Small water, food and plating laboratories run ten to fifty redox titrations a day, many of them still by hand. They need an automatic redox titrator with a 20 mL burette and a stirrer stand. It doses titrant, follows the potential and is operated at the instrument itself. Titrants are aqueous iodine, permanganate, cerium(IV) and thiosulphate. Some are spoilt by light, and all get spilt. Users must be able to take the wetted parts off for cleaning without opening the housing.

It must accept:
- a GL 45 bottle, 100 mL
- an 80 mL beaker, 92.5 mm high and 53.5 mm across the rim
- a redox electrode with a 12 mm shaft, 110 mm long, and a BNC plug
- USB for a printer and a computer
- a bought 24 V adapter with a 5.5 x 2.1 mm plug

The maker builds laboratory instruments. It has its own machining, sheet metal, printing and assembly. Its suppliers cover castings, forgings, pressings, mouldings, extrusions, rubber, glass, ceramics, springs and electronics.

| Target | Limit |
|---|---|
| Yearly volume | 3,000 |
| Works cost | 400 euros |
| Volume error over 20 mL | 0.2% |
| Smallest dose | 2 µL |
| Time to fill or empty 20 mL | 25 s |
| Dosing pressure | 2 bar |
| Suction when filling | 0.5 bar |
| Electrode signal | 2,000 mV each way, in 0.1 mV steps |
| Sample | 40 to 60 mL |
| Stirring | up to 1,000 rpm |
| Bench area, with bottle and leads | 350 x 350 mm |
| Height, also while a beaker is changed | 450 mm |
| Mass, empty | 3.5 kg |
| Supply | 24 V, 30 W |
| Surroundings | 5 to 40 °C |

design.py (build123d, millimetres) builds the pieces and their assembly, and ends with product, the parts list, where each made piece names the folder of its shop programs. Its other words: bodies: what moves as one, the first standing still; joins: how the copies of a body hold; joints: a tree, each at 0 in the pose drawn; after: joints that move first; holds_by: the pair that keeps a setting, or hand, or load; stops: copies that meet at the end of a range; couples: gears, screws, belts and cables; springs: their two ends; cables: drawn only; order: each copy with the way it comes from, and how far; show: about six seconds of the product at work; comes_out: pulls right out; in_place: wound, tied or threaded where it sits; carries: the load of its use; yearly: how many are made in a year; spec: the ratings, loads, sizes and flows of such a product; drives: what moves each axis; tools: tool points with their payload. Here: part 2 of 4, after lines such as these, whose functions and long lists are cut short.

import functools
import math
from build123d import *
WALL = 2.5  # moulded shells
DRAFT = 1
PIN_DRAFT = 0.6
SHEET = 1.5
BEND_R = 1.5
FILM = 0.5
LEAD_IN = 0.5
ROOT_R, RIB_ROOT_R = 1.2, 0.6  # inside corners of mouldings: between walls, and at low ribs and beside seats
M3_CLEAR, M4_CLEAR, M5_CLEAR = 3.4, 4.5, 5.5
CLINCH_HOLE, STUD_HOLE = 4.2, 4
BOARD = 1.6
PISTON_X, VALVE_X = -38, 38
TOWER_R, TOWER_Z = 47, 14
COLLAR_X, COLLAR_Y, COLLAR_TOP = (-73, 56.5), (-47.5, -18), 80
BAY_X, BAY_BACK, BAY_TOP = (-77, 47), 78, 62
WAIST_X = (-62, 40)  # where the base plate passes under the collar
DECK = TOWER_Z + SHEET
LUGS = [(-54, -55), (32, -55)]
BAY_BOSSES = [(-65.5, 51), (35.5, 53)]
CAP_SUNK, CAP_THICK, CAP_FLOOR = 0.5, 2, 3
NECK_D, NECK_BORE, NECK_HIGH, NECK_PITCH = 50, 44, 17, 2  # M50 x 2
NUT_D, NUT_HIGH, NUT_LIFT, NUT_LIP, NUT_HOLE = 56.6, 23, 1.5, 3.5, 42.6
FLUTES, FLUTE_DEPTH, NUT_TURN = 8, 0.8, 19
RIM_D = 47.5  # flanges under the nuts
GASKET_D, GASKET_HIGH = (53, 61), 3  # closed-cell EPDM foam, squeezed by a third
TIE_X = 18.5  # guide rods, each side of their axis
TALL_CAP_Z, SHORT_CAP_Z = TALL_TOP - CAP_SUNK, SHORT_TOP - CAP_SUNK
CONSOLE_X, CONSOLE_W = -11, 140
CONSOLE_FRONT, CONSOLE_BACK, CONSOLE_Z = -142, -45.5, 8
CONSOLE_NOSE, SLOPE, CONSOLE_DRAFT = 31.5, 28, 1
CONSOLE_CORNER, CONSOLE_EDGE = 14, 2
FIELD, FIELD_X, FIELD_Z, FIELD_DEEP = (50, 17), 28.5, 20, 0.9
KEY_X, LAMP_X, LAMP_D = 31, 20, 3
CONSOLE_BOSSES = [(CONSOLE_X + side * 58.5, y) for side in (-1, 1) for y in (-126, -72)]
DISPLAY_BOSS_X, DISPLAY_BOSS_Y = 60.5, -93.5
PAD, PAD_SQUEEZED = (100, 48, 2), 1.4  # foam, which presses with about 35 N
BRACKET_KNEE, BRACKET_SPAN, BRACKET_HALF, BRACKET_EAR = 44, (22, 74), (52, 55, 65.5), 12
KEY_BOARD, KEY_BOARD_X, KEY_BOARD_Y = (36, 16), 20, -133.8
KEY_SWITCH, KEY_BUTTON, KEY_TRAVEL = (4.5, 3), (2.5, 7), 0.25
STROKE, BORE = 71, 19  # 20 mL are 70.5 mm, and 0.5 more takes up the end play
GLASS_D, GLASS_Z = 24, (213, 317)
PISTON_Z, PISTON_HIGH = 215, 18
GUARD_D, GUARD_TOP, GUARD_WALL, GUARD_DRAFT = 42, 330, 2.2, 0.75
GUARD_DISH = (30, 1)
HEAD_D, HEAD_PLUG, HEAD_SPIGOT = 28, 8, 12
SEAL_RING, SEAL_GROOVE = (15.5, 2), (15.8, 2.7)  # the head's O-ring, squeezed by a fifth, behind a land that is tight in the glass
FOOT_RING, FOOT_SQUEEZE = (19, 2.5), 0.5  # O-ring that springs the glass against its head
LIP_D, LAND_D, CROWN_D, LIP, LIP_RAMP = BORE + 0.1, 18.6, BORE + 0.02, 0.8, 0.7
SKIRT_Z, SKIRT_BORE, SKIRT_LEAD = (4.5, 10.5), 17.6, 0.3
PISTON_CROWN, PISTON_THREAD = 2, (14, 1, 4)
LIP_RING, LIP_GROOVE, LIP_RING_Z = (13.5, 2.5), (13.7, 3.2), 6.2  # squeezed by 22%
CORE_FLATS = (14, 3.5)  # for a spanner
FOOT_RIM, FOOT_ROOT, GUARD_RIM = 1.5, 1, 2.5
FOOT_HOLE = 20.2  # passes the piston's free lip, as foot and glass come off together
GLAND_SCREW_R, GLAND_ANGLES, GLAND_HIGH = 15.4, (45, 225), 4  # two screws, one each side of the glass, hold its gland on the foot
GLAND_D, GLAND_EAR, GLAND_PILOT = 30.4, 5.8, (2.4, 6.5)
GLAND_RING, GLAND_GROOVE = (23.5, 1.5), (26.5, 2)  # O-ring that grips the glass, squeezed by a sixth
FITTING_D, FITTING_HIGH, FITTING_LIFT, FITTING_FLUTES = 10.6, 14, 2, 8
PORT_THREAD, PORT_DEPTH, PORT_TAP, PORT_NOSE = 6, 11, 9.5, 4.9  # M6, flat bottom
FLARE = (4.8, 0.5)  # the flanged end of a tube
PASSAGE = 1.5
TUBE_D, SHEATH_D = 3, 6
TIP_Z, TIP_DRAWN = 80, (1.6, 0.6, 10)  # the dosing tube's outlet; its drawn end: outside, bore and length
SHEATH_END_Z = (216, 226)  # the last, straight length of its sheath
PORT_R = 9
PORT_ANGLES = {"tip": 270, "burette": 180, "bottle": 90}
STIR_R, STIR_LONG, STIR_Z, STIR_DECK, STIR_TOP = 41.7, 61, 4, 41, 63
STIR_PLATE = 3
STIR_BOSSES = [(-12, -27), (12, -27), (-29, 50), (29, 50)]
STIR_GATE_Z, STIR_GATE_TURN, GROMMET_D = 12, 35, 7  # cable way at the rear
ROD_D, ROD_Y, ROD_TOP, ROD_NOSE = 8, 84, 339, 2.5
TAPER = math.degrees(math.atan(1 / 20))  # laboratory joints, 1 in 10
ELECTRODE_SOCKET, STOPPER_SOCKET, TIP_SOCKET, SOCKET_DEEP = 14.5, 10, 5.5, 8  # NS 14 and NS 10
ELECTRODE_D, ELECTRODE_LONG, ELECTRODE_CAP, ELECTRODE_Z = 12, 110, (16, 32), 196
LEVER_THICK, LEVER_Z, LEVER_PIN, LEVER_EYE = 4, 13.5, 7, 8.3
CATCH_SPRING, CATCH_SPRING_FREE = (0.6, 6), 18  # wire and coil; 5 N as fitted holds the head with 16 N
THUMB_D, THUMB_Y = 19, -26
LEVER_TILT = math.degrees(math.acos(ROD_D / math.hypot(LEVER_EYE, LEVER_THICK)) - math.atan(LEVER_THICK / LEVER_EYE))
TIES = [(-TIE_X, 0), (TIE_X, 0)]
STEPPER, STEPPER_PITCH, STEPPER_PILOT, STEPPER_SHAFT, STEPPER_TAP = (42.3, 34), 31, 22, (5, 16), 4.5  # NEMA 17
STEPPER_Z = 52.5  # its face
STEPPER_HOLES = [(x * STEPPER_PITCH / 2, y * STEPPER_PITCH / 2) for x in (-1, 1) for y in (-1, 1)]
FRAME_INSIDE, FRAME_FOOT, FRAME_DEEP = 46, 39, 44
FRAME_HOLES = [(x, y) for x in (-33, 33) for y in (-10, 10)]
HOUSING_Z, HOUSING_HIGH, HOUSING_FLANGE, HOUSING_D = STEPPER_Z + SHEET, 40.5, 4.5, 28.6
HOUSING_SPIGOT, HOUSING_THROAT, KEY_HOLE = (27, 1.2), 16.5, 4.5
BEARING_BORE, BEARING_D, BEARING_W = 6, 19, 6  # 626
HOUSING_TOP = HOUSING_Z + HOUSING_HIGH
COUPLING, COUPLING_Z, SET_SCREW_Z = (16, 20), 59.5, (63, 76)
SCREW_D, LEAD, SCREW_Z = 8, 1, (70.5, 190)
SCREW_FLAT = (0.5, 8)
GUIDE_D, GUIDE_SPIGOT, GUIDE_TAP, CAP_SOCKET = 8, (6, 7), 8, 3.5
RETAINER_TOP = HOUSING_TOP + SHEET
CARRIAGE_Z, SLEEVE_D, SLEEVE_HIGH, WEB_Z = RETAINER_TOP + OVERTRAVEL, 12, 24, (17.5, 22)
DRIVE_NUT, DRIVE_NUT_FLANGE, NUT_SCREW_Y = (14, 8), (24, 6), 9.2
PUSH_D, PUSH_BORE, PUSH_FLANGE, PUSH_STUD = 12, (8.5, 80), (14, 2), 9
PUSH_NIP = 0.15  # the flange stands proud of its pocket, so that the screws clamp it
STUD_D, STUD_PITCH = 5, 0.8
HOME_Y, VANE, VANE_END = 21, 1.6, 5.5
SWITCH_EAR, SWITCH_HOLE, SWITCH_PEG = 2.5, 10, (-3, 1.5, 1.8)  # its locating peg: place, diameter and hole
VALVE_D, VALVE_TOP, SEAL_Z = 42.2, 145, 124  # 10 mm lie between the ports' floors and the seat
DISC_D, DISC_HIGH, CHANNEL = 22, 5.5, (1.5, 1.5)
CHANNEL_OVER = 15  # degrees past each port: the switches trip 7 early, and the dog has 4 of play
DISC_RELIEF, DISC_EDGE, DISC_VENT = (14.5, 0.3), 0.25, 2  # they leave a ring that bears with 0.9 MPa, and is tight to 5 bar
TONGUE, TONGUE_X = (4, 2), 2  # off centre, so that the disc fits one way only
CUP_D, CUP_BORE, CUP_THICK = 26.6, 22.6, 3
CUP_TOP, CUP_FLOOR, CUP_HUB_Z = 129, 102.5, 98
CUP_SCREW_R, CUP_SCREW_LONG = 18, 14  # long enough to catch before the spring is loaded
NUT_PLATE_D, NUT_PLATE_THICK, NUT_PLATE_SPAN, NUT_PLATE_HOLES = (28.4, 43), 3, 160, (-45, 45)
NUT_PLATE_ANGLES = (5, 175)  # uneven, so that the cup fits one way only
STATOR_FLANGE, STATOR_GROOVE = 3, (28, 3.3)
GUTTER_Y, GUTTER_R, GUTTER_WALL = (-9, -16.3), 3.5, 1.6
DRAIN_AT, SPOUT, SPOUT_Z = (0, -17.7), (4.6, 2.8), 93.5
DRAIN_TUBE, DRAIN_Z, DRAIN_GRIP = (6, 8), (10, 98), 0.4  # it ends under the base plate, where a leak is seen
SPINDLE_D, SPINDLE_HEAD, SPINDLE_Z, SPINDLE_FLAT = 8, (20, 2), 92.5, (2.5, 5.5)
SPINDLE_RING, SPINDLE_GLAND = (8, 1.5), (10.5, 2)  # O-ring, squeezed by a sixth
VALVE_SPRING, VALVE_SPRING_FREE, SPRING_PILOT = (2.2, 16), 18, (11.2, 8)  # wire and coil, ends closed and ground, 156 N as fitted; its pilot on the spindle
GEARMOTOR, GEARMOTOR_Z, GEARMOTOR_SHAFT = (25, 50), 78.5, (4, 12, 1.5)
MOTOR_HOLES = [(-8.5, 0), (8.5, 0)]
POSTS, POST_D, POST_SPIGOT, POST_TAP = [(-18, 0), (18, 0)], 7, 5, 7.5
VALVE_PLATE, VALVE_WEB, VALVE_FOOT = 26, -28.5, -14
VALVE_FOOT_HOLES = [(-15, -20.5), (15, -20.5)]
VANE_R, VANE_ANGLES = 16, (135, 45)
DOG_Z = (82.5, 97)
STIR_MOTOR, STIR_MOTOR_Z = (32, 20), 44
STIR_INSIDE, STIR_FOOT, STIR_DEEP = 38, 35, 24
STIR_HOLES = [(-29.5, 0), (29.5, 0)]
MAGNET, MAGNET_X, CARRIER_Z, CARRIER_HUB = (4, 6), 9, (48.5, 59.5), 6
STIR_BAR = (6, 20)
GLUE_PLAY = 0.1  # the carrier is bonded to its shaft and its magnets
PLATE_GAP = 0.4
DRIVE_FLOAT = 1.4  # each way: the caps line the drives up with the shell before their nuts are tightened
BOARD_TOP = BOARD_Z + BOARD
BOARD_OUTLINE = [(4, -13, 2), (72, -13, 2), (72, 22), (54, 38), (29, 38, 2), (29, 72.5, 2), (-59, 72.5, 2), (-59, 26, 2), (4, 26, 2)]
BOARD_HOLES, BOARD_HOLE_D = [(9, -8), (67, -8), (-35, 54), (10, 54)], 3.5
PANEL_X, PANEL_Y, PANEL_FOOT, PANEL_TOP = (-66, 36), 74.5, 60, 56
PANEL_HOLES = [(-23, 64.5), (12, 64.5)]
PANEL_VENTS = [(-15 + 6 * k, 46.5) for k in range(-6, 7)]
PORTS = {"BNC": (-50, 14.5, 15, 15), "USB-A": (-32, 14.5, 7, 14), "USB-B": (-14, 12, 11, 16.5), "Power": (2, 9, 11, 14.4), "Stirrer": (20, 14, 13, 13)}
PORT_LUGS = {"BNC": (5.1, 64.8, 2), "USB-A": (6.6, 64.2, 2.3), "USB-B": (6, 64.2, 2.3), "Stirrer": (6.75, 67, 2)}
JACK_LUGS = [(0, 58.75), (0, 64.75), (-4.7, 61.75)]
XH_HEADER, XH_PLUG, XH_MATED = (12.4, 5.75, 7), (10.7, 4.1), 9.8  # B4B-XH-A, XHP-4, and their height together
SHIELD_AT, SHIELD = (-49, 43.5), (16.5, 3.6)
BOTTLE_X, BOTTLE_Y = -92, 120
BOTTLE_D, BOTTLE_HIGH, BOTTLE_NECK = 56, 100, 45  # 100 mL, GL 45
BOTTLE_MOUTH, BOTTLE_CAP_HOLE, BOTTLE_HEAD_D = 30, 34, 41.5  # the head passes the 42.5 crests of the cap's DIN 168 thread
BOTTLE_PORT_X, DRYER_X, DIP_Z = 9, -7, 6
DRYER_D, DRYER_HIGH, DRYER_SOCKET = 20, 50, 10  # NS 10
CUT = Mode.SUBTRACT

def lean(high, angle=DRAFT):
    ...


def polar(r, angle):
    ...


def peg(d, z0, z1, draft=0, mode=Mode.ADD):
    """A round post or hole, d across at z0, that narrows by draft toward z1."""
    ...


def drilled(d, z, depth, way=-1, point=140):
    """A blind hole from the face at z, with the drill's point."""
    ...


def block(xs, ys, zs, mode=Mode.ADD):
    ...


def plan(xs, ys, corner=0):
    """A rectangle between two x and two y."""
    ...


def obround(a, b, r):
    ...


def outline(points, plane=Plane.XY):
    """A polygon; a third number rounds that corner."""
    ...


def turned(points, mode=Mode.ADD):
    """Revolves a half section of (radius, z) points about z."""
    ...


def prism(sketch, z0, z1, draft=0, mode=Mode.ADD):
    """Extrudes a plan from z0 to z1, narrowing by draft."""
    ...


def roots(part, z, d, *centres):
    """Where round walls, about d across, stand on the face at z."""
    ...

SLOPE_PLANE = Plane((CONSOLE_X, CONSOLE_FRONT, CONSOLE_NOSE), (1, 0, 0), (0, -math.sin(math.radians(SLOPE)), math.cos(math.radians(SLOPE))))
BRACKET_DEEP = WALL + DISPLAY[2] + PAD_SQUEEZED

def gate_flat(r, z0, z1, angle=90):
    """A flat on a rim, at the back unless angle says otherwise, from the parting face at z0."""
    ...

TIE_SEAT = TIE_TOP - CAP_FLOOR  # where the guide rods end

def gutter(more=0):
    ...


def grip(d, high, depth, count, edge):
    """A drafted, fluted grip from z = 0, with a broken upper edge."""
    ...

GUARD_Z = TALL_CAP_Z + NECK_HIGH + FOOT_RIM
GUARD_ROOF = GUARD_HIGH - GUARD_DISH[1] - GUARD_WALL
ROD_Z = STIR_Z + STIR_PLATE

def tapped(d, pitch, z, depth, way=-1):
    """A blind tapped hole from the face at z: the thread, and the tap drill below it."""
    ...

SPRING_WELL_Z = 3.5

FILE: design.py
def make_electrode_shaft():
    r = ELECTRODE_D / 2
    with BuildPart() as part:
        turned([(0, -ELECTRODE_LONG), (4, -ELECTRODE_LONG, 2), (4, 10 - ELECTRODE_LONG), (r, 14 - ELECTRODE_LONG), (r, 0), (r - 1.2, 0), (r - 1.2, 16 - ELECTRODE_LONG), (0, 16 - ELECTRODE_LONG)])
    return part.part


def make_electrode_core():
    with BuildPart() as part:
        peg(6, 16 - ELECTRODE_LONG, 0)
    return part.part


def ring(inside, outside, high):
    with BuildPart() as part:
        peg(outside, 0, high)
        peg(inside, 0, high, mode=CUT)
    return part.part


def make_platinum_ring():
    return ring(8, 8.6, 4)


def make_catch_spring():
    return ring(CATCH_SPRING[1] - 2 * CATCH_SPRING[0], CATCH_SPRING[1], CATCH_SPRING_LONG)


CATCH_SPRING_LONG = LEVER_Z + LEVER_THICK / 2 - 1 + lean(LEVER_PIN - THUMB_Y - 3, LEVER_TILT) - SPRING_WELL_Z


# ---- Sheet pieces
OUTER_R = BEND_R + SHEET


def hat(inside, foot, high, deep, corner, top_holes, foot_holes):
    """A bridge of bent sheet on two feet, from z = 0; high is the room under it."""
    a, b = inside / 2, inside / 2 + SHEET
    half = [(foot, 0), (foot, SHEET), (b, SHEET, BEND_R), (b, high + SHEET, OUTER_R)], [(a, high, BEND_R), (a, 0, OUTER_R)]
    other = [[(-p[0], *p[1:]) for p in run[::-1]] for run in half]
    with BuildPart() as part:
        extrude(outline(half[0] + other[0] + other[1] + half[1], Plane.XZ), deep / 2, both=True)
        prism(plan((-foot, foot), (-deep / 2, deep / 2), corner), 0, high + SHEET, mode=Mode.INTERSECT)
        holes(*foot_holes, 0, SHEET)
        for points, d in top_holes:
            holes(points, d, high, high + SHEET)
    return part.part


def holes(points, d, z0, z1):
    with Locations(*points):
        peg(d, z0, z1, mode=CUT)


# Each bridge: room inside, reach of its feet, height, depth, corner radius, and the (places, diameter) of the holes in its top and in its feet
MOTOR_FACE = [(MOTOR_HOLES, M3_CLEAR), ([(0, 0)], 7.3)]
DRIVE_FRAME = (FRAME_INSIDE, FRAME_FOOT, STEPPER_Z - DECK, FRAME_DEEP, 7, [(STEPPER_HOLES, M3_CLEAR + 0.2), ([(0, 0)], HOUSING_SPIGOT[0] + 0.4)], (FRAME_HOLES, STUD_HOLE))
STIRRER_BRACKET = (STIR_INSIDE, STIR_FOOT, STIR_MOTOR_Z - ROD_Z, STIR_DEEP, 3, MOTOR_FACE, (STIR_HOLES, CLINCH_HOLE))


def make_drive_frame():
    return hat(*DRIVE_FRAME)


def make_stirrer_bracket():
    return hat(*STIRRER_BRACKET)


SWITCH_SCREWS = [polar(VANE_R + SWITCH_HOLE, angle) for angle in VANE_ANGLES]
VALVE_PLATE_HOLES = [*MOTOR_FACE, (POSTS, M3_CLEAR), (SWITCH_SCREWS, CLINCH_HOLE), ([polar(VANE_R + SWITCH_PEG[0], angle) for angle in VANE_ANGLES], SWITCH_PEG[2]),
                     ([DRAIN_AT], DRAIN_TUBE[1] - DRAIN_GRIP)]
DRAIN_NOTCH = (6, DRAIN_AT[1] - 5)  # in the foot: half its width, and its end
SHEET_CORNER = 3


def make_valve_bracket():
    """A C of sheet about the valve's axis, from the base plate."""
    high, web = GEARMOTOR_Z - DECK, VALVE_WEB - SHEET
    with BuildPart() as part:
        section = [(VALVE_FOOT, 0), (VALVE_FOOT, SHEET), (VALVE_WEB, SHEET, BEND_R), (VALVE_WEB, high, BEND_R), (VALVE_PLATE, high), (VALVE_PLATE, high + SHEET), (web, high + SHEET, OUTER_R), (web, 0, OUTER_R)]
        extrude(outline(section, Plane.YZ), VALVE_PLATE, both=True)
        fillet(part.edges().filter_by(Axis.Z).group_by(Axis.Y)[-1] + part.edges().filter_by(Axis.Z).group_by(Axis.Y)[-2], SHEET_CORNER)
        holes(VALVE_FOOT_HOLES, STUD_HOLE, 0, SHEET)
        prism(plan((-DRAIN_NOTCH[0], DRAIN_NOTCH[0]), (DRAIN_NOTCH[1], 0), SHEET_CORNER), 0, SHEET, mode=CUT)
        for points, d in VALVE_PLATE_HOLES:
            holes(points, d, high, high + SHEET)
    return part.part


def port_z(name):
    return BOARD_TOP + {"BNC": 8, "Power": 6.5, "Stirrer": 6.5}.get(name, PORTS[name][2] / 2)


def panel_openings():
    """The socket panel's holes and vents, as (x, z) seen from inside."""
    with BuildSketch() as sketch:
        for name, (x, wide, high, _) in PORTS.items():
            with Locations((x, port_z(name))):
                if name.startswith("USB"):
                    RectangleRounded(wide + 1, high + 1, 0.6)
                else:
                    Circle({"BNC": 6.7, "Power": 4.5, "Stirrer": 6.2}[name])
        with Locations(*PANEL_VENTS):
            SlotOverall(9, 2.5, rotation=90)
    return sketch.sketch


def make_socket_panel():
    inner = PANEL_Y - SHEET
    with BuildPart() as part:
        section = [(PANEL_FOOT, DECK), (PANEL_Y, DECK, OUTER_R), (PANEL_Y, PANEL_TOP), (inner, PANEL_TOP), (inner, DECK + SHEET, BEND_R), (PANEL_FOOT, DECK + SHEET)]
        extrude(outline(section, Plane.YZ.offset(PANEL_X[0])), PANEL_X[1] - PANEL_X[0], dir=(1, 0, 0))
        fillet(part.edges().filter_by(Axis.Y).group_by(Axis.Z)[-1] + part.edges().filter_by(Axis.Z).group_by(Axis.Y)[0], SHEET_CORNER)
        extrude(Plane.XZ.offset(-PANEL_Y) * panel_openings(), SHEET, mode=CUT)
        holes(PANEL_HOLES, CLINCH_HOLE, DECK, DECK + SHEET)
    return part.part


SHELL_SCREWS = LUGS + BAY_BOSSES + CONSOLE_BOSSES
DRIVE_STUDS = [(PISTON_X + x, y) for x, y in FRAME_HOLES] + [(VALVE_X + x, y) for x, y in VALVE_FOOT_HOLES]
BASE_VENTS = [(x, 6) for x in range(18, 60, 8)] + [(PISTON_X + x, 0) for x in range(-16, 17, 8)]


def base_outline():
    gap = WALL + PLATE_GAP
    half = CONSOLE_W / 2 - gap - 0.2
    with BuildSketch() as sketch:
        add(plan((CONSOLE_X - half, CONSOLE_X + half), (CONSOLE_FRONT + gap + 0.2, COLLAR_Y[0] - 1.5), CONSOLE_CORNER - gap))
        add(plan((WAIST_X[0] + 0.5, WAIST_X[1] - 0.5), (COLLAR_Y[0] - 5, 0)))
        add(obround((PISTON_X, 0), (VALVE_X, 0), TOWER_R - gap))
        add(plan((BAY_X[0] + gap, BAY_X[1] - gap), (0, BAY_BACK - gap), 9 - gap))
        for points, d in ((SHELL_SCREWS, M4_CLEAR + 0.5), (DRIVE_STUDS, STUD_HOLE + 2 * DRIVE_FLOAT), (PANEL_HOLES, M3_CLEAR + 0.6), (BOARD_HOLES, CLINCH_HOLE),
                          ([(VALVE_X + DRAIN_AT[0], DRAIN_AT[1])], DRAIN_TUBE[1] + 2 * DRIVE_FLOAT)):
            with Locations(*points):
                Circle(d / 2, mode=CUT)
        with Locations(*BASE_VENTS):
            SlotOverall(20, 3, rotation=90, mode=CUT)
    return sketch.sketch


def make_base_plate():
    with BuildPart() as part:
        extrude(base_outline(), SHEET)
    return part.part


def stirrer_plate_outline():
    with BuildSketch() as sketch:
        add(obround((0, 0), (0, STIR_LONG), STIR_R - WALL - PLATE_GAP))
        for points, d in ((STIR_BOSSES, M4_CLEAR + 0.5), (STIR_HOLES, M3_CLEAR + 0.6), ([(0, ROD_Y)], M5_CLEAR + 0.3)):
            with Locations(*points):
                Circle(d / 2, mode=CUT)
    return sketch.sketch


def make_stirrer_plate():
    with BuildPart() as part:
        extrude(stirrer_plate_outline(), STIR_PLATE)
    return part.part


def retainer_outline():
    tail = HOME_Y + SWITCH_HOLE
    with BuildSketch() as sketch:
        add(outline([(-25, -12, 5), (25, -12, 5), (25, 12, 5), (6, 12, 2), (6, tail + 6, 3), (-6, tail + 6, 3), (-6, 12, 2), (-25, 12, 5)]))
        for points, d in (([(0, 0)], 15), (TIES, GUIDE_SPIGOT[0] + 0.3), ([(0, tail)], CLINCH_HOLE), ([(0, HOME_Y + SWITCH_PEG[0])], SWITCH_PEG[2])):
            with Locations(*points):
                Circle(d / 2, mode=CUT)
    return sketch.sketch


def make_bearing_retainer():
    with BuildPart() as part:
        extrude(retainer_outline(), SHEET)
    return part.part


BRACKET_HOLE = DISPLAY_BOSS_Y - SLOPE_PLANE.from_local_coords((0, BRACKET_KNEE, -BRACKET_DEEP)).Y  # along the ear, from the knee
BRACKET_RELIEF, BRACKET_HOLE_D = BRACKET_KNEE - 2.5, M3_CLEAR + 0.2


def make_display_bracket():
    """Lies as the slope does, its upper face at z = 0; the two ears are bent down to level."""
    (front, back), (middle, ear, outer) = BRACKET_SPAN, BRACKET_HALF
    along, down = Vector(polar(1, -SLOPE)), Vector(polar(SHEET, -SLOPE - 90))
    end = Vector(BRACKET_KNEE, 0) + along * BRACKET_EAR
    section = [(front, 0), (BRACKET_KNEE, 0, OUTER_R), (end.X, end.Y), (end.X + down.X, end.Y + down.Y), (BRACKET_KNEE - lean(SHEET, SLOPE / 2), -SHEET, BEND_R), (front, -SHEET)]
    with BuildPart() as part:
        block((-middle, middle), (front, back), (-SHEET, 0))
        block((-ear, ear), (front, BRACKET_RELIEF), (-SHEET, 0))
        for side in (-1, 1):
            extrude(outline(section, Plane.YZ.offset(side * ear)), outer - ear, dir=(side, 0, 0))
        with Locations(Pos(0, BRACKET_KNEE) * Rot(-SLOPE, 0, 0)):
            holes([(side * DISPLAY_BOSS_X, BRACKET_HOLE) for side in (-1, 1)], BRACKET_HOLE_D, -SHEET, 0)
    return part.part


def make_display_pad():
    with BuildPart() as part:
        prism(plan((-PAD[0] / 2, PAD[0] / 2), (-PAD[1] / 2, PAD[1] / 2), SHEET_CORNER), 0, PAD[2])
    return part.part


def make_cap_gasket():
    return ring(*GASKET_D, GASKET_HIGH)


# ---- Piston drive
HOUSING_SEAT = HOUSING_HIGH - 2 * BEARING_W
HOUSING_SOCKET = HOUSING_HIGH - GUIDE_SPIGOT[1] + SHEET - 0.5


def housing_casting():
    """As die cast, with stock in its bores."""
    spigot, floor = HOUSING_SPIGOT[1], HOUSING_SOCKET - 2.5
    with BuildPart() as part:
        prism(plan((-25.5, 25.5), (-21, 21), 5), 0, HOUSING_FLANGE, 2.5)
        peg(HOUSING_SPIGOT[0], 0, -spigot, 3)
        peg(HOUSING_D, HOUSING_FLANGE, HOUSING_HIGH, 1.3)
        prism(obround(*TIES, 6), HOUSING_FLANGE, HOUSING_HIGH, 1.3)
        with Locations(*TIES):
            peg(8.2, 0, floor, 1.8, CUT)
            peg(GUIDE_SPIGOT[0] - 0.7, HOUSING_HIGH, HOUSING_SOCKET + 0.4, 3.5, CUT)
        peg(STEPPER_PILOT - 0.6, -spigot, HOUSING_SEAT - 2.5, 2, CUT)
        peg(HOUSING_THROAT, HOUSING_SEAT - 2.5, HOUSING_SEAT + 0.4, 4, CUT)
        peg(BEARING_D - 0.5, HOUSING_HIGH, HOUSING_SEAT + 0.4, 2.7, CUT)
    return part.part


def make_bearing_housing():
    with BuildPart() as part:
        add(housing_casting())
        peg(STEPPER_PILOT, -HOUSING_SPIGOT[1], 1.5, mode=CUT)
        peg(BEARING_D, HOUSING_SEAT, HOUSING_HIGH, mode=CUT)
        holes(STEPPER_HOLES, M3_CLEAR, 0, HOUSING_FLANGE)
        holes(TIES, GUIDE_SPIGOT[0], HOUSING_SOCKET, HOUSING_HIGH)
        holes(TIES, M3_CLEAR, HOUSING_SOCKET - 3, HOUSING_HIGH)
        peg(STEPPER_PILOT + 2 * LEAD_IN, -HOUSING_SPIGOT[1], LEAD_IN - HOUSING_SPIGOT[1], 45, CUT)
        for places, d in (([(0, 0)], BEARING_D), (TIES, GUIDE_SPIGOT[0])):
            with Locations(*places):
                peg(d + 2 * LEAD_IN, HOUSING_HIGH, HOUSING_HIGH - LEAD_IN, 45, CUT)
        with Locations(Plane.XZ * Pos(0, SET_SCREW_Z[1] - HOUSING_Z)):  # reaches the coupling's upper screw
            peg(KEY_HOLE, 0, 20, mode=CUT)
    return part.part


JOURNAL = HOUSING_TOP - SCREW_Z[0]  # the collar's face, from the screw's lower end
SCREW_LONG = SCREW_Z[1] - SCREW_Z[0]
CLIP_GROOVE = (5, JOURNAL - 2 * BEARING_W - 0.8, JOURNAL - 2 * BEARING_W - 0.05)
SCREW_COLLAR, SCREW_RELIEF = (9, 2), (6.6, 2)


def make_lead_screw():
    r, (groove, low, high), top = BEARING_BORE / 2, CLIP_GROOVE, JOURNAL + SCREW_COLLAR[1]
    with BuildPart() as part:
        turned([(0, 0), (r - 0.4, 0), (r, 0.4), (r, low), (groove / 2, low), (groove / 2, high), (r, high), (r, JOURNAL), (SCREW_COLLAR[0] / 2, JOURNAL), (SCREW_COLLAR[0] / 2, top),
                (SCREW_RELIEF[0] / 2, top), (SCREW_RELIEF[0] / 2, top + SCREW_RELIEF[1]), (SCREW_D / 2, top + SCREW_RELIEF[1]), (SCREW_D / 2, SCREW_LONG - 0.7), (SCREW_D / 2 - 0.7, SCREW_LONG), (0, SCREW_LONG)])
        block((-r, r), (-r, SCREW_FLAT[0] - r), (0, SCREW_FLAT[1]), CUT)
    return part.part


GUIDE_LONG = TALL_CAP_Z + TIE_SEAT - RETAINER_TOP
GUIDE_FIT = GUIDE_SPIGOT[0] - 0.02


def make_guide_rod():
    """z = 0 is its shoulder."""
    r, s, drop = GUIDE_D / 2, GUIDE_FIT / 2, GUIDE_SPIGOT[1]
    with BuildPart() as part:
        turned([(0, -drop), (s - 0.4, -drop), (s, 0.4 - drop), (s, 0), (r, 0), (r, GUIDE_LONG - 0.5), (r - 0.5, GUIDE_LONG), (0, GUIDE_LONG)])
        tapped(3, 0.5, -drop, GUIDE_TAP, 1)
        tapped(3, 0.5, GUIDE_LONG, GUIDE_TAP)
    return part.part


NUT_SCREWS = [(0, -NUT_SCREW_Y), (0, NUT_SCREW_Y)]


def make_drive_nut():
    """z = 0 is its upper face, on which the push rod stands."""
    (d, long), (flange, thick) = DRIVE_NUT, DRIVE_NUT_FLANGE
    with BuildPart() as part:
        peg(flange, -thick, 0)
        peg(d, -thick - long, -thick)
        peg(SCREW_D, -thick - long, 0, mode=CUT)
        holes(NUT_SCREWS, 3, -thick, 0)
    return part.part


def make_carriage():
    low, high = WEB_Z
    with BuildPart() as part:
        prism(outline([(0, -17, 12), (TIE_X + 3, -3), (TIE_X + 3, 3), (0, 17, 12), (-TIE_X - 3, 3), (-TIE_X - 3, -3)]), low, high - 0.5, DRAFT)
        with Locations(*TIES):
            peg(SLEEVE_D, low, SLEEVE_HIGH, PIN_DRAFT)
            peg(SLEEVE_D, low, 0, PIN_DRAFT)
            peg(GUIDE_D + 0.25, low, SLEEVE_HIGH, -PIN_DRAFT, CUT)
            peg(GUIDE_D + 0.25, low, 0, -PIN_DRAFT, CUT)
        prism(plan((-2.5, 2.5), (8, HOME_Y + VANE / 2 + 0.3)), low, low + 2.5, DRAFT)
        prism(plan((-2.5, 2.5), (HOME_Y - VANE / 2 - 0.1, HOME_Y + VANE / 2 + 0.1)), low, VANE_END, PIN_DRAFT)  # darkens the home switch
        peg(PUSH_FLANGE[0] + 0.3, low, low + PUSH_FLANGE[1] - PUSH_NIP, DRAFT, CUT)
        peg(PUSH_D + 0.3, low, high, DRAFT, CUT)
        with Locations(*NUT_SCREWS):
            peg(M3_CLEAR + 0.1, low, high, DRAFT, CUT)
    return part.part


PUSH_Z = CARRIAGE_Z + WEB_Z[0] - PUSH_NIP
PUSH_LONG = PISTON_Z - PUSH_Z
STUD_RELIEF = (3.8, 2)


def make_push_rod():
    r, (flange, thick), (bore, deep), (relief, wide) = PUSH_D / 2, PUSH_FLANGE, PUSH_BORE, STUD_RELIEF
    with BuildPart() as part:
        turned([(bore / 2, 0), (flange / 2, 0), (flange / 2, thick), (r, thick), (r, PUSH_LONG - 0.5), (r - 0.5, PUSH_LONG), (relief / 2, PUSH_LONG), (relief / 2, PUSH_LONG + wide), (STUD_D / 2, PUSH_LONG + wide),
                (STUD_D / 2, PUSH_LONG + PUSH_STUD - 0.6), (STUD_D / 2 - 0.6, PUSH_LONG + PUSH_STUD), (0, PUSH_LONG + PUSH_STUD), (0, deep + lean(bore / 2, 20)), (bore / 2, deep)])
    return part.part


# Piston and core: z = 0 is the push rod's shoulder
CORE_TAP, CORE_HIGH = PUSH_STUD + 1.3, PISTON_HIGH - PISTON_CROWN
PISTON_THREAD_TOP = SKIRT_Z[1] + PISTON_THREAD[2]
PISTON_TAP_DRILL = PISTON_THREAD[0] - PISTON_THREAD[1]
CORE_D, CORE_NECK, CORE_SHOULDER, CORE_THREAD_TOP = SKIRT_BORE - 0.1, PISTON_TAP_DRILL - 0.4, SKIRT_Z[1] - 1.6, PISTON_THREAD_TOP - 0.5
# The piston's flank, from the skirt's end to the crown, as (radius, z)
PISTON_FLANK = [(LAND_D / 2 + 0.1, SKIRT_Z[0]), (LIP_D / 2, LIP_RING_Z - LIP / 2), (LIP_D / 2, LIP_RING_Z + LIP / 2), (LAND_D / 2, LIP_RING_Z + LIP / 2 + LIP_RAMP),
                (LAND_D / 2, PISTON_HIGH - 1 - LIP - LIP_RAMP), (CROWN_D / 2, PISTON_HIGH - 1 - LIP), (CROWN_D / 2, PISTON_HIGH - 1), (CROWN_D / 2 - 0.4, PISTON_HIGH)]


def make_piston():
    """Only PTFE and glass touch the titrant. The crown's lip wipes and guides, and the sprung lip on the skirt seals."""
    end, root = SKIRT_Z
    with BuildPart() as part:
        turned([(0, end), *PISTON_FLANK, (0, PISTON_HIGH)])
        turned([(0, end), (SKIRT_BORE / 2 + SKIRT_LEAD, end), (SKIRT_BORE / 2, end + LIP_RAMP), (SKIRT_BORE / 2, root), (0, root)], CUT)
        peg(PISTON_TAP_DRILL, root, CORE_HIGH, mode=CUT)
        peg(PISTON_THREAD[0], root, PISTON_THREAD_TOP, mode=CUT)
    return part.part


def make_piston_core():
    """Its nose bears under the crown, and the thread draws the piston onto it."""
    r, stud, neck, (groove, wide), (flats, high) = CORE_D / 2, PISTON_THREAD[0] / 2, CORE_NECK / 2, LIP_GROOVE, CORE_FLATS
    with BuildPart() as part:
        turned([(0, 0), (r, 0), (r, LIP_RING_Z - wide / 2), (groove / 2, LIP_RING_Z - wide / 2), (groove / 2, LIP_RING_Z + wide / 2), (r, LIP_RING_Z + wide / 2),
                (r, CORE_SHOULDER - 0.4), (r - 0.4, CORE_SHOULDER), (neck, CORE_SHOULDER), (neck, SKIRT_Z[1]), (stud, SKIRT_Z[1]), (stud, CORE_THREAD_TOP - stud + neck),
                (neck, CORE_THREAD_TOP), (neck, CORE_HIGH - 0.4), (neck - 0.4, CORE_HIGH), (0, CORE_HIGH)])
        for side in (-1, 1):
            block((side * flats / 2, side * r), (-r, r), (0, high), CUT)
        tapped(STUD_D, STUD_PITCH, 0, CORE_TAP, 1)
    return part.part


def make_glass_cylinder():
    """Its ends are ground to length, with a lead-in for the piston, the head and the gland's O-ring."""
    r, long = BORE / 2, GLASS_Z[1] - GLASS_Z[0]
    with BuildPart() as part:
        turned([(r + LEAD_IN, 0), (GLASS_D / 2 - 0.3, 0), (GLASS_D / 2, 0.8), (GLASS_D / 2, long - 0.8), (GLASS_D / 2 - 0.3, long), (r + LEAD_IN, long), (r, long - 1.4), (r, 1.4)])
    return part.part


HEAD_BODY = GUARD_Z + GUARD_ROOF - GLASS_Z[1]
HEAD_TOP = GUARD_TOP - GUARD_DISH[1] - GLASS_Z[1]
PLUG_D, PLUG_NECK = BORE + 0.04, BORE - 0.1


def port(z):
    """An M6 port with a flat bottom, down from z."""
    peg(PORT_THREAD, z, z - PORT_TAP, mode=CUT)
    peg(PORT_THREAD - 1, z, z - PORT_DEPTH, mode=CUT)


def make_cylinder_head():
    """z = 0 is the end of the glass."""
    r, groove, low, high = PLUG_D / 2, SEAL_GROOVE[0] / 2, -(HEAD_PLUG + SEAL_GROOVE[1]) / 2, -(HEAD_PLUG - SEAL_GROOVE[1]) / 2
    with BuildPart() as part:
        turned([(PASSAGE / 2, -HEAD_PLUG), (r - 0.4, -HEAD_PLUG), (r, 1 - HEAD_PLUG), (r, low), (groove, low), (groove, high), (PLUG_NECK / 2, high), (PLUG_NECK / 2, 0), (HEAD_D / 2, 0),
                (HEAD_D / 2, HEAD_BODY), (HEAD_SPIGOT / 2, HEAD_BODY), (HEAD_SPIGOT / 2, HEAD_TOP - 0.4), (HEAD_SPIGOT / 2 - 0.4, HEAD_TOP), (PASSAGE / 2, HEAD_TOP)])
        port(HEAD_TOP)
    return part.part


FOOT_Z = TALL_CAP_Z + NECK_HIGH
FOOT_SEAT = GLASS_Z[0] - FOOT_RING[1] + FOOT_SQUEEZE - FOOT_Z
GLAND_HOLES = [polar(GLAND_SCREW_R, angle) for angle in GLAND_ANGLES]

def make_cylinder_foot():
    """z = 0 is the top of the neck."""
    well, pilot = GLASS_D / 2 + 0.2, NECK_BORE / 2 - 0.15
    with BuildPart() as part:
        turned([(FOOT_HOLE / 2 + 0.05, FOOT_SEAT - 2), (well + 1.8, FOOT_SEAT - 2, 1.5), (well + 2, -0.5), (pilot - 1.7, -0.5, RIB_ROOT_R), (pilot - 1.5, -4), (pilot - 0.1, -4), (pilot, 0), (RIM_D / 2, 0),
                (RIM_D / 2 - 0.05, FOOT_RIM), (well + 0.5, FOOT_RIM), (well + 0.1, FOOT_RIM - 0.5), (well, FOOT_SEAT, RIB_ROOT_R), (FOOT_HOLE / 2, FOOT_SEAT)])
        with Locations(*GLAND_HOLES):
            peg(GLAND_EAR, 0, FOOT_RIM - GLAND_PILOT[1] - 1.5, DRAFT)
            peg(GLAND_PILOT[0], FOOT_RIM, FOOT_RIM - GLAND_PILOT[1], PIN_DRAFT, CUT)
        fillet(roots(part, -0.5, 2 * well + 4) + roots(part, -0.5, GLAND_EAR, *GLAND_HOLES), FOOT_ROOT)
    return part.part


def make_cylinder_gland():
    """It shuts in the O-ring that holds the glass in its foot, so that the two come off as one."""
    with BuildPart() as part:
        peg(GLAND_D, 0, GLAND_HIGH, DRAFT)
        with Locations(*GLAND_HOLES):
            peg(GLAND_EAR, 0, GLAND_HIGH, DRAFT)
            peg(3.2, GLAND_HIGH, 0, DRAFT, CUT)
        peg(GLAND_GROOVE[0], 0, GLAND_GROOVE[1], PIN_DRAFT, CUT)
        peg(GLASS_D + 0.6, GLAND_GROOVE[1], GLAND_HIGH, DRAFT, CUT)
    return part.part


# ---- Valve
STATOR_RIM = (SHORT_CAP_Z + NECK_HIGH - SEAL_Z, SHORT_CAP_Z + NUT_LIFT + NUT_HIGH - NUT_LIP - SEAL_Z)
STATOR_HIGH, STATOR_PILOT = VALVE_TOP - SEAL_Z, NECK_BORE - 0.4
STATOR_DRILL, NUT_PLATE_Z = CUP_SCREW_LONG - CUP_THICK + 0.8, CUP_TOP + STATOR_FLANGE
PORT_PLACES = {name: polar(PORT_R, angle) for name, angle in PORT_ANGLES.items()}
CUP_HOLES = [polar(CUP_SCREW_R, plate + hole) for plate in NUT_PLATE_ANGLES for hole in NUT_PLATE_HOLES]
NUT_PLATE_TAPS = [polar(CUP_SCREW_R, angle) for angle in NUT_PLATE_HOLES]
CHANNEL_ENDS = (PORT_ANGLES["burette"] - CHANNEL_OVER, PORT_ANGLES["tip"] + CHANNEL_OVER)
SEAT_D = CUP_BORE - 0.3
DISC_SLOT = (TONGUE[0] + 0.1, TONGUE[1] + 0.3)


def make_valve_stator():
    """z = 0 is the sealing face."""
    (low, high), step, ledge, (root, wide) = STATOR_RIM, CUP_TOP - SEAL_Z, NUT_PLATE_Z - SEAL_Z, STATOR_GROOVE
    with BuildPart() as part:
        turned([(0, 0), (SEAT_D / 2 - 0.3, 0), (SEAT_D / 2, 0.3), (SEAT_D / 2, step), (STATOR_PILOT / 2 - 0.5, step), (STATOR_PILOT / 2, step + 0.5), (STATOR_PILOT / 2, low), (RIM_D / 2, low),
                (RIM_D / 2, high), (VALVE_D / 2, high), (VALVE_D / 2, STATOR_HIGH - 0.4), (VALVE_D / 2 - 0.4, STATOR_HIGH), (0, STATOR_HIGH)])
        with Locations(*PORT_PLACES.values()):
            port(STATOR_HIGH)
            peg(PASSAGE, 0, STATOR_HIGH, mode=CUT)
        turned([(root / 2, ledge), (RIM_D / 2, ledge), (RIM_D / 2, ledge + wide), (root / 2, ledge + wide)], CUT)
        with Locations(*CUP_HOLES):
            drilled(M3_CLEAR, step, STATOR_DRILL, 1)
    return part.part


def nut_plate_outline():
    with BuildSketch() as sketch:
        Circle(NUT_PLATE_D[1] / 2)
        Circle(NUT_PLATE_D[0] / 2, mode=CUT)
        Polygon((0, 0), *(polar(NUT_PLATE_D[1], k * NUT_PLATE_SPAN / 2) for k in (-1, 0, 1)), align=None, mode=Mode.INTERSECT)
        fillet(sketch.vertices().sort_by(Axis.X)[:4], 1)
    return sketch.sketch


def make_valve_nut_plate():
    with BuildPart() as part:
        extrude(nut_plate_outline(), NUT_PLATE_THICK)
        holes(NUT_PLATE_TAPS, 3, 0, NUT_PLATE_THICK)
    return part.part


def make_valve_disc():
    """z = 0 is the lapped face. Its channel joins the burette port to one of its two neighbours; the relief in the middle is vented through the slot."""
    r = DISC_D / 2
    with BuildPart() as part:
        turned([(0, -DISC_HIGH), (r, -DISC_HIGH), (r, -DISC_EDGE), (r - DISC_EDGE, 0), (0, 0)])
        holes([(TONGUE_X, 0)], DISC_VENT, -DISC_HIGH, 0)
        with BuildSketch():
            SlotArc(Edge.make_circle(PORT_R, start_angle=CHANNEL_ENDS[0], end_angle=CHANNEL_ENDS[1]), CHANNEL[0])
        extrude(amount=-CHANNEL[1], mode=CUT)
        peg(DISC_RELIEF[0], -DISC_RELIEF[1], 0, mode=CUT)
        block((TONGUE_X - DISC_SLOT[0] / 2, TONGUE_X + DISC_SLOT[0] / 2), (-DISC_D, DISC_D), (-DISC_HIGH, DISC_SLOT[1] - DISC_HIGH), CUT)
    return part.part


SPINDLE_LONG = SEAL_Z - DISC_HIGH - SPINDLE_Z  # to the face that bears on the disc


def make_valve_spindle():
    r, (head, thick), (flat, long), (pilot, long_pilot) = SPINDLE_D / 2, SPINDLE_HEAD, SPINDLE_FLAT, SPRING_PILOT
    with BuildPart() as part:
        turned([(0, 0), (r - 0.5, 0), (r, 0.5), (r, SPINDLE_LONG - thick - long_pilot), (pilot / 2, SPINDLE_LONG - thick - long_pilot), (pilot / 2, SPINDLE_LONG - thick), (head / 2, SPINDLE_LONG - thick),
                (head / 2, SPINDLE_LONG + TONGUE[1]), (0, SPINDLE_LONG + TONGUE[1])])
        for side in (-1, 1):
            block((TONGUE_X + side * TONGUE[0] / 2, side * head), (-head, head), (SPINDLE_LONG, SPINDLE_LONG + TONGUE[1]), CUT)
        block((flat, head), (-head, head), (0, long), CUT)
    return part.part


def make_valve_cup():
    """z = 0 is its upper face. What passes the disc runs along the gutter in front and out of the spout; an O-ring seals the spindle."""
    floor, hub, spout = (z - CUP_TOP for z in (CUP_FLOOR, CUP_HUB_Z, SPOUT_Z))
    r, bore, under, narrow, (gland, deep) = CUP_BORE / 2, SPINDLE_D / 2 + 0.15, floor - CUP_THICK, lean(-floor, PIN_DRAFT), SPINDLE_GLAND
    with BuildPart() as part:
        turned([(0, 0), (STATOR_PILOT / 2 - 0.1, 0), (STATOR_PILOT / 2 - 0.15, -CUP_THICK), (CUP_D / 2, -CUP_THICK), (CUP_D / 2 - narrow, under, 1.5), (bore + 2.5, under), (bore + 2.4, hub), (0, hub)])
        prism(gutter(GUTTER_WALL), -CUP_THICK, under, PIN_DRAFT)
        turned([(0, 0), (r, 0), (r - narrow, floor, 0.6), (gland / 2, floor), (gland / 2, floor - deep), (bore, floor - deep), (bore + 0.05, hub), (0, hub)], CUT)
        prism(gutter(), 0, floor, PIN_DRAFT, CUT)
        with Locations(DRAIN_AT):
            peg(SPOUT[0], under, spout, PIN_DRAFT)
            peg(SPOUT[1], floor, spout, PIN_DRAFT, CUT)
        holes(CUP_HOLES, M3_CLEAR, -CUP_THICK, 0)
        gate_flat(STATOR_PILOT / 2 - 0.1, 0, -CUP_THICK, 0)
    return part.part


POST_Z = GEARMOTOR_Z + SHEET
POST_LONG = SHORT_CAP_Z - CAP_THICK - POST_Z


def make_valve_post():
    """The cap lies on its shoulder; its spigot goes through the cap and takes the screw's load."""
    r, s, top = POST_D / 2, POST_SPIGOT / 2, POST_LONG + CAP_FLOOR
    with BuildPart() as part:
        turned([(0, 0), (r - 0.3, 0), (r, 0.3), (r, POST_LONG), (s, POST_LONG), (s, top - 0.4), (s - 0.4, top), (0, top)])
        tapped(3, 0.5, 0, POST_TAP, 1)
        tapped(3, 0.5, top, POST_TAP)
    return part.part


def make_drain_tube():
    return ring(*DRAIN_TUBE, DRAIN_Z[1] - DRAIN_Z[0])


VALVE_SPRING_LONG = SEAL_Z - DISC_HIGH - SPINDLE_HEAD[1] - CUP_FLOOR - 1


def make_valve_spring():
    return ring(VALVE_SPRING[1] - 2 * VALVE_SPRING[0], VALVE_SPRING[1], VALVE_SPRING_LONG)


def make_thrust_washer():
    return ring(8.4, 18, 1)


def flatted(d, flat):
    with BuildSketch() as sketch:
        Circle(d / 2)
        add(plan((flat, d), (-d, d)), mode=CUT)
    return sketch.sketch


DOG_WEB = (GEARMOTOR_Z + GEARMOTOR_SHAFT[1] - DOG_Z[0], SPINDLE_Z - 0.5 - DOG_Z[0])


def make_valve_dog():
    """Two flatted sockets back to back, and the vane that the position switches see."""
    high, (low, web) = DOG_Z[1] - DOG_Z[0], DOG_WEB
    with BuildPart() as part:
        peg(13.4, low + 0.5, high, DRAFT)
        peg(9, low + 0.5, 0, DRAFT)
        prism(Rot(0, 0, VANE_ANGLES[0]) * plan((5, VANE_R + VANE / 2 + 0.3), (-2.2, 2.2)), low + 0.5, low + 3, DRAFT)
        prism(Rot(0, 0, VANE_ANGLES[0]) * plan((VANE_R - VANE / 2, VANE_R + VANE / 2), (-2, 2)), low + 0.5, 1, DRAFT)
        prism(flatted(SPINDLE_D + 0.25, SPINDLE_FLAT[0] + 0.1), web, high, -PIN_DRAFT, CUT)
        prism(flatted(GEARMOTOR_SHAFT[0] - 0.04, GEARMOTOR_SHAFT[2] - 0.02), 0, low, mode=CUT)
    return part.part


# ---- Stirrer drive
CARRIER_HIGH = CARRIER_Z[1] - CARRIER_Z[0]
MAGNET_Z = CARRIER_HIGH - 1 - MAGNET[1]
MAGNETS = [(-MAGNET_X, 0), (MAGNET_X, 0)]
STIR_SHAFT = (3, 13, 1)  # across, long, and its flat


def make_magnet_carrier():
    with BuildPart() as part:
        prism(obround(*MAGNETS, 4), CARRIER_HIGH - 2, CARRIER_HIGH, DRAFT)
        peg(CARRIER_HUB, CARRIER_HIGH - 2, 0, PIN_DRAFT)
        prism(flatted(STIR_SHAFT[0] + GLUE_PLAY, STIR_SHAFT[2] + GLUE_PLAY / 2), 0, STIR_MOTOR_Z + STIR_SHAFT[1] - CARRIER_Z[0], mode=CUT)
        with Locations(*MAGNETS):
            peg(MAGNET[0] + 3.2, CARRIER_HIGH - 2, MAGNET_Z + 0.3, DRAFT)
            peg(MAGNET[0] + GLUE_PLAY, MAGNET_Z, CARRIER_HIGH - 1, mode=CUT)
    return part.part


def bridge_outline():
    with BuildSketch() as sketch:
        add(obround((1 - MAGNET_X, 0), (MAGNET_X - 1, 0), 5.5))
        Circle(CARRIER_HUB / 2 + 0.1, mode=CUT)
    return sketch.sketch


def make_magnet_bridge():
    with BuildPart() as part:
        extrude(bridge_outline(), SHEET)
    return part.part


def make_stir_bar():
    d, long = STIR_BAR
    with BuildPart() as part:
        revolve(outline([(-long / 2, 0), (long / 2, 0), (long / 2, d / 2, d / 2 - 0.2), (-long / 2, d / 2, d / 2 - 0.2)]), Axis.X)
    return part.part


def make_grommet():
    r, half = GROMMET_D / 2 + 0.05, WALL / 2 + 0.2
    with BuildPart() as part:
        turned([(1.7, -half - 1.5), (5, -half - 1.5), (5, -half), (r, -half), (r, half), (5, half), (5, half + 1.5), (3, half + 2), (2.5, half + 7), (1.7, half + 7)])
    return part.part


# ---- Titrant bottle
BOTTLE_SEAL, BOTTLE_THREAD, BOTTLE_CAP_DEEP = (31, 41, 2), (83, 96), 21
BOTTLE_SEAL_Z = BOTTLE_HIGH + 0.8 * BOTTLE_SEAL[2]  # the flat seal is squeezed by a fifth
BOTTLE_HEAD_TOP = 3


def make_bottle():
    r, neck, bore, lip, (low, high) = BOTTLE_D / 2, BOTTLE_NECK / 2, BOTTLE_MOUTH, BOTTLE_SEAL[1], BOTTLE_THREAD
    with BuildPart() as part:
        turned([(0, 0), (r, 0, 5), (r, 62, 12), (lip / 2, 76), (lip / 2, low - 1), (neck, low), (neck, high), (lip / 2, high + 1), (lip / 2, BOTTLE_HIGH),
                (bore / 2, BOTTLE_HIGH), (bore / 2, 75), (r - 2.5, 61, 10), (r - 2.5, 3, 3), (0, 3)])
    return part.part


def bottle_head_blank():
    """z = 0 is the face that bears on the seal."""
    top = BOTTLE_HEAD_TOP
    with BuildPart() as part:
        peg(BOTTLE_HEAD_D, 0, top, DRAFT)
        with Locations((BOTTLE_PORT_X, 0)):
            peg(10, 0, top - PORT_DEPTH - 2, DRAFT)
            peg(PORT_THREAD - 1 + 2 * lean(PORT_DEPTH, PIN_DRAFT), top, top - PORT_DEPTH, PIN_DRAFT, CUT)
            peg(TUBE_D + 0.2, top - PORT_DEPTH - 2, top, mode=CUT)
        with Locations((DRYER_X, 0)):
            peg(DRYER_SOCKET + 3.6, top, top - SOCKET_DEEP, TAPER)
            peg(DRYER_SOCKET, top, top - SOCKET_DEEP, TAPER, CUT)
    return part.part


def make_bottle_head():
    with BuildPart() as part:
        add(bottle_head_blank())
        with Locations((BOTTLE_PORT_X, 0)):
            port(BOTTLE_HEAD_TOP)
    return part.part


def make_bottle_cap():
    """z = 0 is the face that bears on the bottle head."""
    with BuildPart() as part:
        with Locations((0, 0, -BOTTLE_CAP_DEEP)):
            add(grip(54, BOTTLE_CAP_DEEP + 2, FLUTE_DEPTH, 12, 0.8))
        peg(BOTTLE_NECK, -BOTTLE_CAP_DEEP, 0, mode=CUT)
        peg(BOTTLE_CAP_HOLE, 0, 2, mode=CUT)
    return part.part


def make_bottle_seal():
    return ring(*BOTTLE_SEAL)


def make_drying_tube():
    """z = 0 is the mouth of its socket."""
    r, stem, wall = DRYER_D / 2, DRYER_SOCKET / 2 + 0.03, 1.4
    foot, flare = stem - lean(SOCKET_DEEP, TAPER), lean(DRYER_HIGH - 5, PIN_DRAFT)
    with BuildPart() as part:
        turned([(0.7, -SOCKET_DEEP), (foot, -SOCKET_DEEP), (stem + lean(2, TAPER), 2), (r - flare, 5), (r, DRYER_HIGH), (r - wall, DRYER_HIGH), (r - wall - flare, 5.9), (stem - wall, 2.8), (foot - wall, wall - SOCKET_DEEP), (0.75, wall - SOCKET_DEEP)])
    return part.part


def make_drying_cap():
    r = DRYER_D / 2 - 1.4 + 0.05
    with BuildPart() as part:
        turned([(0.75, 0), (r - 1.5, 0), (r - 1.3, -5), (r - 0.4, -5), (r - lean(4.5, PIN_DRAFT), -4.5), (r, 0), (DRYER_D / 2 + 1, 0), (DRYER_D / 2 + 0.9, 1.6), (0.7, 1.6)])
    return part.part


def flared_end(high):
    """Bare tube from its flare, whose face is z = 0, up to high."""
    with BuildPart() as part:
        peg(TUBE_D, 0, high)
        peg(FLARE[0], 0, FLARE[1])
        peg(PASSAGE, 0, high, mode=CUT)
    return part.part


def make_hose_end():
    """The hose inside a fitting, whose underside is z = 0."""
    with BuildPart() as part:
        add(Pos(0, 0, -FITTING_LIFT - PORT_DEPTH) * flared_end(FITTING_LIFT + PORT_DEPTH + 2))
        peg(SHEATH_D, 2, FITTING_HIGH)
        peg(PASSAGE, 2, FITTING_HIGH, mode=CUT)
    return part.part


def hose(points, first_port, last_port):
    """FEP tube in a red sheath, along a curve between two fittings."""
    start, end = above(first_port), above(last_port)
    way = [start, *points, end]
    run = [sum(map(math.dist, way[:k], way[1:])) for k in range(len(way))]
    path = Edge.make_spline([Vector(p) for p in way], [Vector(0, 0, 1), Vector(0, 0, -1)], parameters=run, scale=False)
    with BuildPart() as part:
        with BuildSketch(Plane.XY.offset(start[2])):
            with Locations(start[:2]):
                Circle(SHEATH_D / 2)
                Circle(PASSAGE / 2, mode=CUT)
        sweep(path=path)
        with Locations(first_port, last_port):
            add(make_hose_end())
    return part.part


def valve_port(name, z=VALVE_TOP + FITTING_LIFT):
    return (VALVE_X + PORT_PLACES[name][0], PORT_PLACES[name][1], z)


BURETTE_PORT = (PISTON_X, 0, GLASS_Z[1] + HEAD_TOP + FITTING_LIFT)
DIP_TOP = BOTTLE_SEAL_Z + BOTTLE_HEAD_TOP - PORT_DEPTH + FLARE[1]
BOTTLE_PORT = (BOTTLE_X + BOTTLE_PORT_X, BOTTLE_Y, DIP_TOP + PORT_DEPTH + FITTING_LIFT)


def above(place, high=FITTING_HIGH):
    return (*place[:2], place[2] + high)


def make_burette_tube():
    arch = [(-35.5, 0, 362), (-28, 0, 377), (-15, 0, 384), (0, 0, 378), (12, 0, 361), (21, 0, 340), (27.5, 0, 312), (29.5, 0, 275), (29, 0, 224)]
    return hose(arch, BURETTE_PORT, valve_port("burette"))


def make_suction_tube():
    arch = [(40, 11, 205), (43, 20, 276), (34, 30, 322), (20, 42, 346), (-6, 64, 357), (-35, 88, 335), (-52, 102, 304), (-65, 114, 248), (-69, 120, 184), (-80, 120, 143)]
    return hose(arch, valve_port("bottle"), BOTTLE_PORT)


def make_dip_tube():
    """It hangs by its flare in the bottle's port, and the fitting presses the suction tube's flare on it."""
    return flared_end(DIP_TOP - DIP_Z)


def make_dosing_tip():
    """The dosing tube's other end: the same tube comes out of its sheath, runs bare through its holder, and is drawn to a fine tip."""
    (outside, bore, drawn), (low, high) = TIP_DRAWN, (z - TIP_Z for z in SHEATH_END_Z)
    with BuildPart() as part:
        turned([(bore / 2, 0), (outside / 2, 0), (TUBE_D / 2, drawn), (TUBE_D / 2, low), (SHEATH_D / 2, low), (SHEATH_D / 2, high), (PASSAGE / 2, high), (PASSAGE / 2, drawn)])
    return part.part


# ---- Boards, sockets and plugs
def make_main_board():
    with BuildPart() as part:
        prism(outline(BOARD_OUTLINE), 0, BOARD)
        holes(BOARD_HOLES, BOARD_HOLE_D, 0, BOARD)
        for name, (spread, y, d) in PORT_LUGS.items():
            holes([(PORTS[name][0] + side * spread, y) for side in (-1, 1)], d, 0, BOARD)
        holes([(PORTS["Power"][0] + x, y) for x, y in JACK_LUGS], 1.6, 0, BOARD)
    return part.part


def make_key_board():
    with BuildPart() as part:
        prism(plan((-KEY_BOARD[0] / 2, KEY_BOARD[0] / 2), (-KEY_BOARD[1] / 2, KEY_BOARD[1] / 2), 1), 0, BOARD)
    return part.part


def make_key_switch():
    side, high = KEY_SWITCH
    with BuildPart() as part:
        block((-side / 2, side / 2), (-side / 2, side / 2), (0, high))
        peg(KEY_BUTTON[0] + 0.06, 1 - KEY_TRAVEL, high, mode=CUT)
        peg(3.6, 1 - KEY_TRAVEL, 2, mode=CUT)
    return part.part


def make_key_button():
    with BuildPart() as part:
        peg(3.4, 1, 2)
        peg(KEY_BUTTON[0], 2, KEY_BUTTON[1])
    return part.part


def make_light_pipe():
    with BuildPart() as part:
        peg(LAMP_D, 0, WALL - FIELD_DEEP + FILM)
    return part.part


def socket_body(name, short=0):
    """Sockets stand on the board and face +y; y = 0 is the panel's outer face."""
    _, wide, high, deep = PORTS[name]
    block((-wide / 2, wide / 2), (-short - deep, -short), (0, high))


def facing(name):
    return Locations(Plane((0, 0, port_z(name) - BOARD_TOP), (1, 0, 0), (0, 1, 0)))


def make_bnc_socket():
    with BuildPart() as part:
        socket_body("BNC", 2)
        with facing("BNC"):
            peg(12.6, -2, 6)
            peg(9.6, 6, 18)
            peg(8.2, 10, 18, mode=CUT)
    return part.part


def make_usb_a_socket():
    with BuildPart() as part:
        socket_body("USB-A")
        block((-6.25, 6.25), (-9, 0), (0.95, 6.05), CUT)
        block((-5.5, 5.5), (-9, -0.5), (3.7, 5.5))
    return part.part


def make_usb_b_socket():
    with BuildPart() as part:
        socket_body("USB-B")
        extrude(outline([(-4.2, 1.6), (4.2, 1.6), (4.2, 7.8), (2.6, 9.4), (-2.6, 9.4), (-4.2, 7.8)], Plane.XZ), 9, dir=(0, -1, 0), mode=CUT)
        block((-2.8, 2.8), (-9, -0.5), (3.9, 7.1))
    return part.part


def make_power_socket():
    with BuildPart() as part:
        socket_body("Power", 2)
        with facing("Power"):
            peg(6.3, -11, 0, mode=CUT)
            peg(2, -11, -3)
    return part.part


def make_stirrer_socket():
    with BuildPart() as part:
        socket_body("Stirrer", 2)
        with facing("Stirrer"):
            peg(9.5, -9, 0, mode=CUT)
    return part.part


def make_bnc_plug():
    """Plugs lie along z, which points away from the panel."""
    with BuildPart() as part:
        turned([(0, 18), (4.8, 18), (4.8, 8), (7.2, 8), (7.2, 22), (4.5, 23), (4.5, 30), (2.5, 38), (0, 38)])
    return part.part


def make_stirrer_plug():
    with BuildPart() as part:
        peg(9.5, -9, -2)
        peg(11.5, -2, 17)
        with Locations(Plane((0, 0, 11), (0, 1, 0), (1, 0, 0))):
            peg(8, 0, 18, 5)
    return part.part


def header(poles):
    with BuildPart() as part:
        block((-poles - 0.95, poles + 0.95), (-2.25, 2.25), (0, 6))
        add(plug(poles), mode=CUT)
    return part.part


def plug(poles):
    """JST PH housing; the rib keys it."""
    with BuildPart() as part:
        block((-poles - 0.4, poles + 0.4), (-1.6, 1.7), (1.2, 8))
        block((-0.6, 0.6), (-2.25, -1.6), (2, 8))
    return part.part


def make_stepper_header():
    long, wide, high = XH_HEADER
    with BuildPart() as part:
        block((-long / 2, long / 2), (-wide / 2, wide / 2), (0, high))
        add(make_stepper_plug(), mode=CUT)
    return part.part


def make_stepper_plug():
    """JST XH housing; two ribs key it."""
    long, wide = XH_PLUG
    with BuildPart() as part:
        block((-long / 2, long / 2), (-wide / 2, wide / 2), (2.1, XH_MATED))
        for side in (-1, 1):
            block((side * 3.25, side * 4.25), (wide / 2, XH_HEADER[1] / 2), (3, XH_MATED))
    return part.part


def make_shield_can():
    half, high = SHIELD[0] / 2, SHIELD[1]
    with BuildPart() as part:
        block((-half, half), (-half, half), (0, high))
        block((0.2 - half, half - 0.2), (0.2 - half, half - 0.2), (0, high - 0.2), CUT)
    return part.part


def make_optical_switch():
    with BuildPart() as part:
        block((-6, 6), (-3, 3), (0, 10))
        block((-1.7, 1.7), (-3, 3), (2.5, 10), CUT)
        prism(outline([(6, -3), (SWITCH_HOLE + 3.5, -3, 2.5), (SWITCH_HOLE + 3.5, 3, 2.5), (6, 3)]), 0, SWITCH_EAR)
        holes([(SWITCH_HOLE, 0)], 3.3, 0, SWITCH_EAR)
        with Locations((SWITCH_PEG[0], 0)):
            peg(SWITCH_PEG[1], -1.2, 0)
    return part.part


# ---- Motors; z = 0 is the mounting face
def make_stepper_case():
    side, long = STEPPER
    with BuildPart() as part:
        for low, high, corner in ((-long, 8 - long, 3), (8 - long, -8, 5.5), (-8, 0, 3)):
            with BuildSketch(Plane.XY.offset(low)) as lamination:
                Rectangle(side, side)
                chamfer(lamination.vertices(), corner)
            extrude(amount=high - low)
        peg(STEPPER_PILOT - 0.04, 0, 2)
        peg(26, 8 - long, -8, mode=CUT)
        peg(STEPPER_SHAFT[0] + 0.06, 2 - long, 2, mode=CUT)
        holes(STEPPER_HOLES, 3, -STEPPER_TAP, 0)
    return part.part


def make_stepper_rotor():
    (d, long), low = STEPPER_SHAFT, 8 - STEPPER[1]
    with BuildPart() as part:
        peg(d, low - 5, long)
        peg(25.6, low + 0.05, -8.05)
        block((-d, d), (-d, 0.5 - d / 2), (5, long), CUT)
    return part.part


def make_coupling():
    d, long = COUPLING
    with BuildPart() as part:
        peg(d, 0, long)
        peg(STEPPER_SHAFT[0], 0, long / 2, mode=CUT)
        peg(BEARING_BORE, long / 2, long, mode=CUT)
        for k, z in enumerate((7.5, 9.7, 11.9)):
            block((-d, d), ((-1) ** k * -4.5, (-1) ** k * d), (z, z + 0.6), CUT)
        for z in SET_SCREW_Z:
            with Locations(Plane.XZ * Pos(0, z - COUPLING_Z)):
                peg(3, 0, d, mode=CUT)
    return part.part
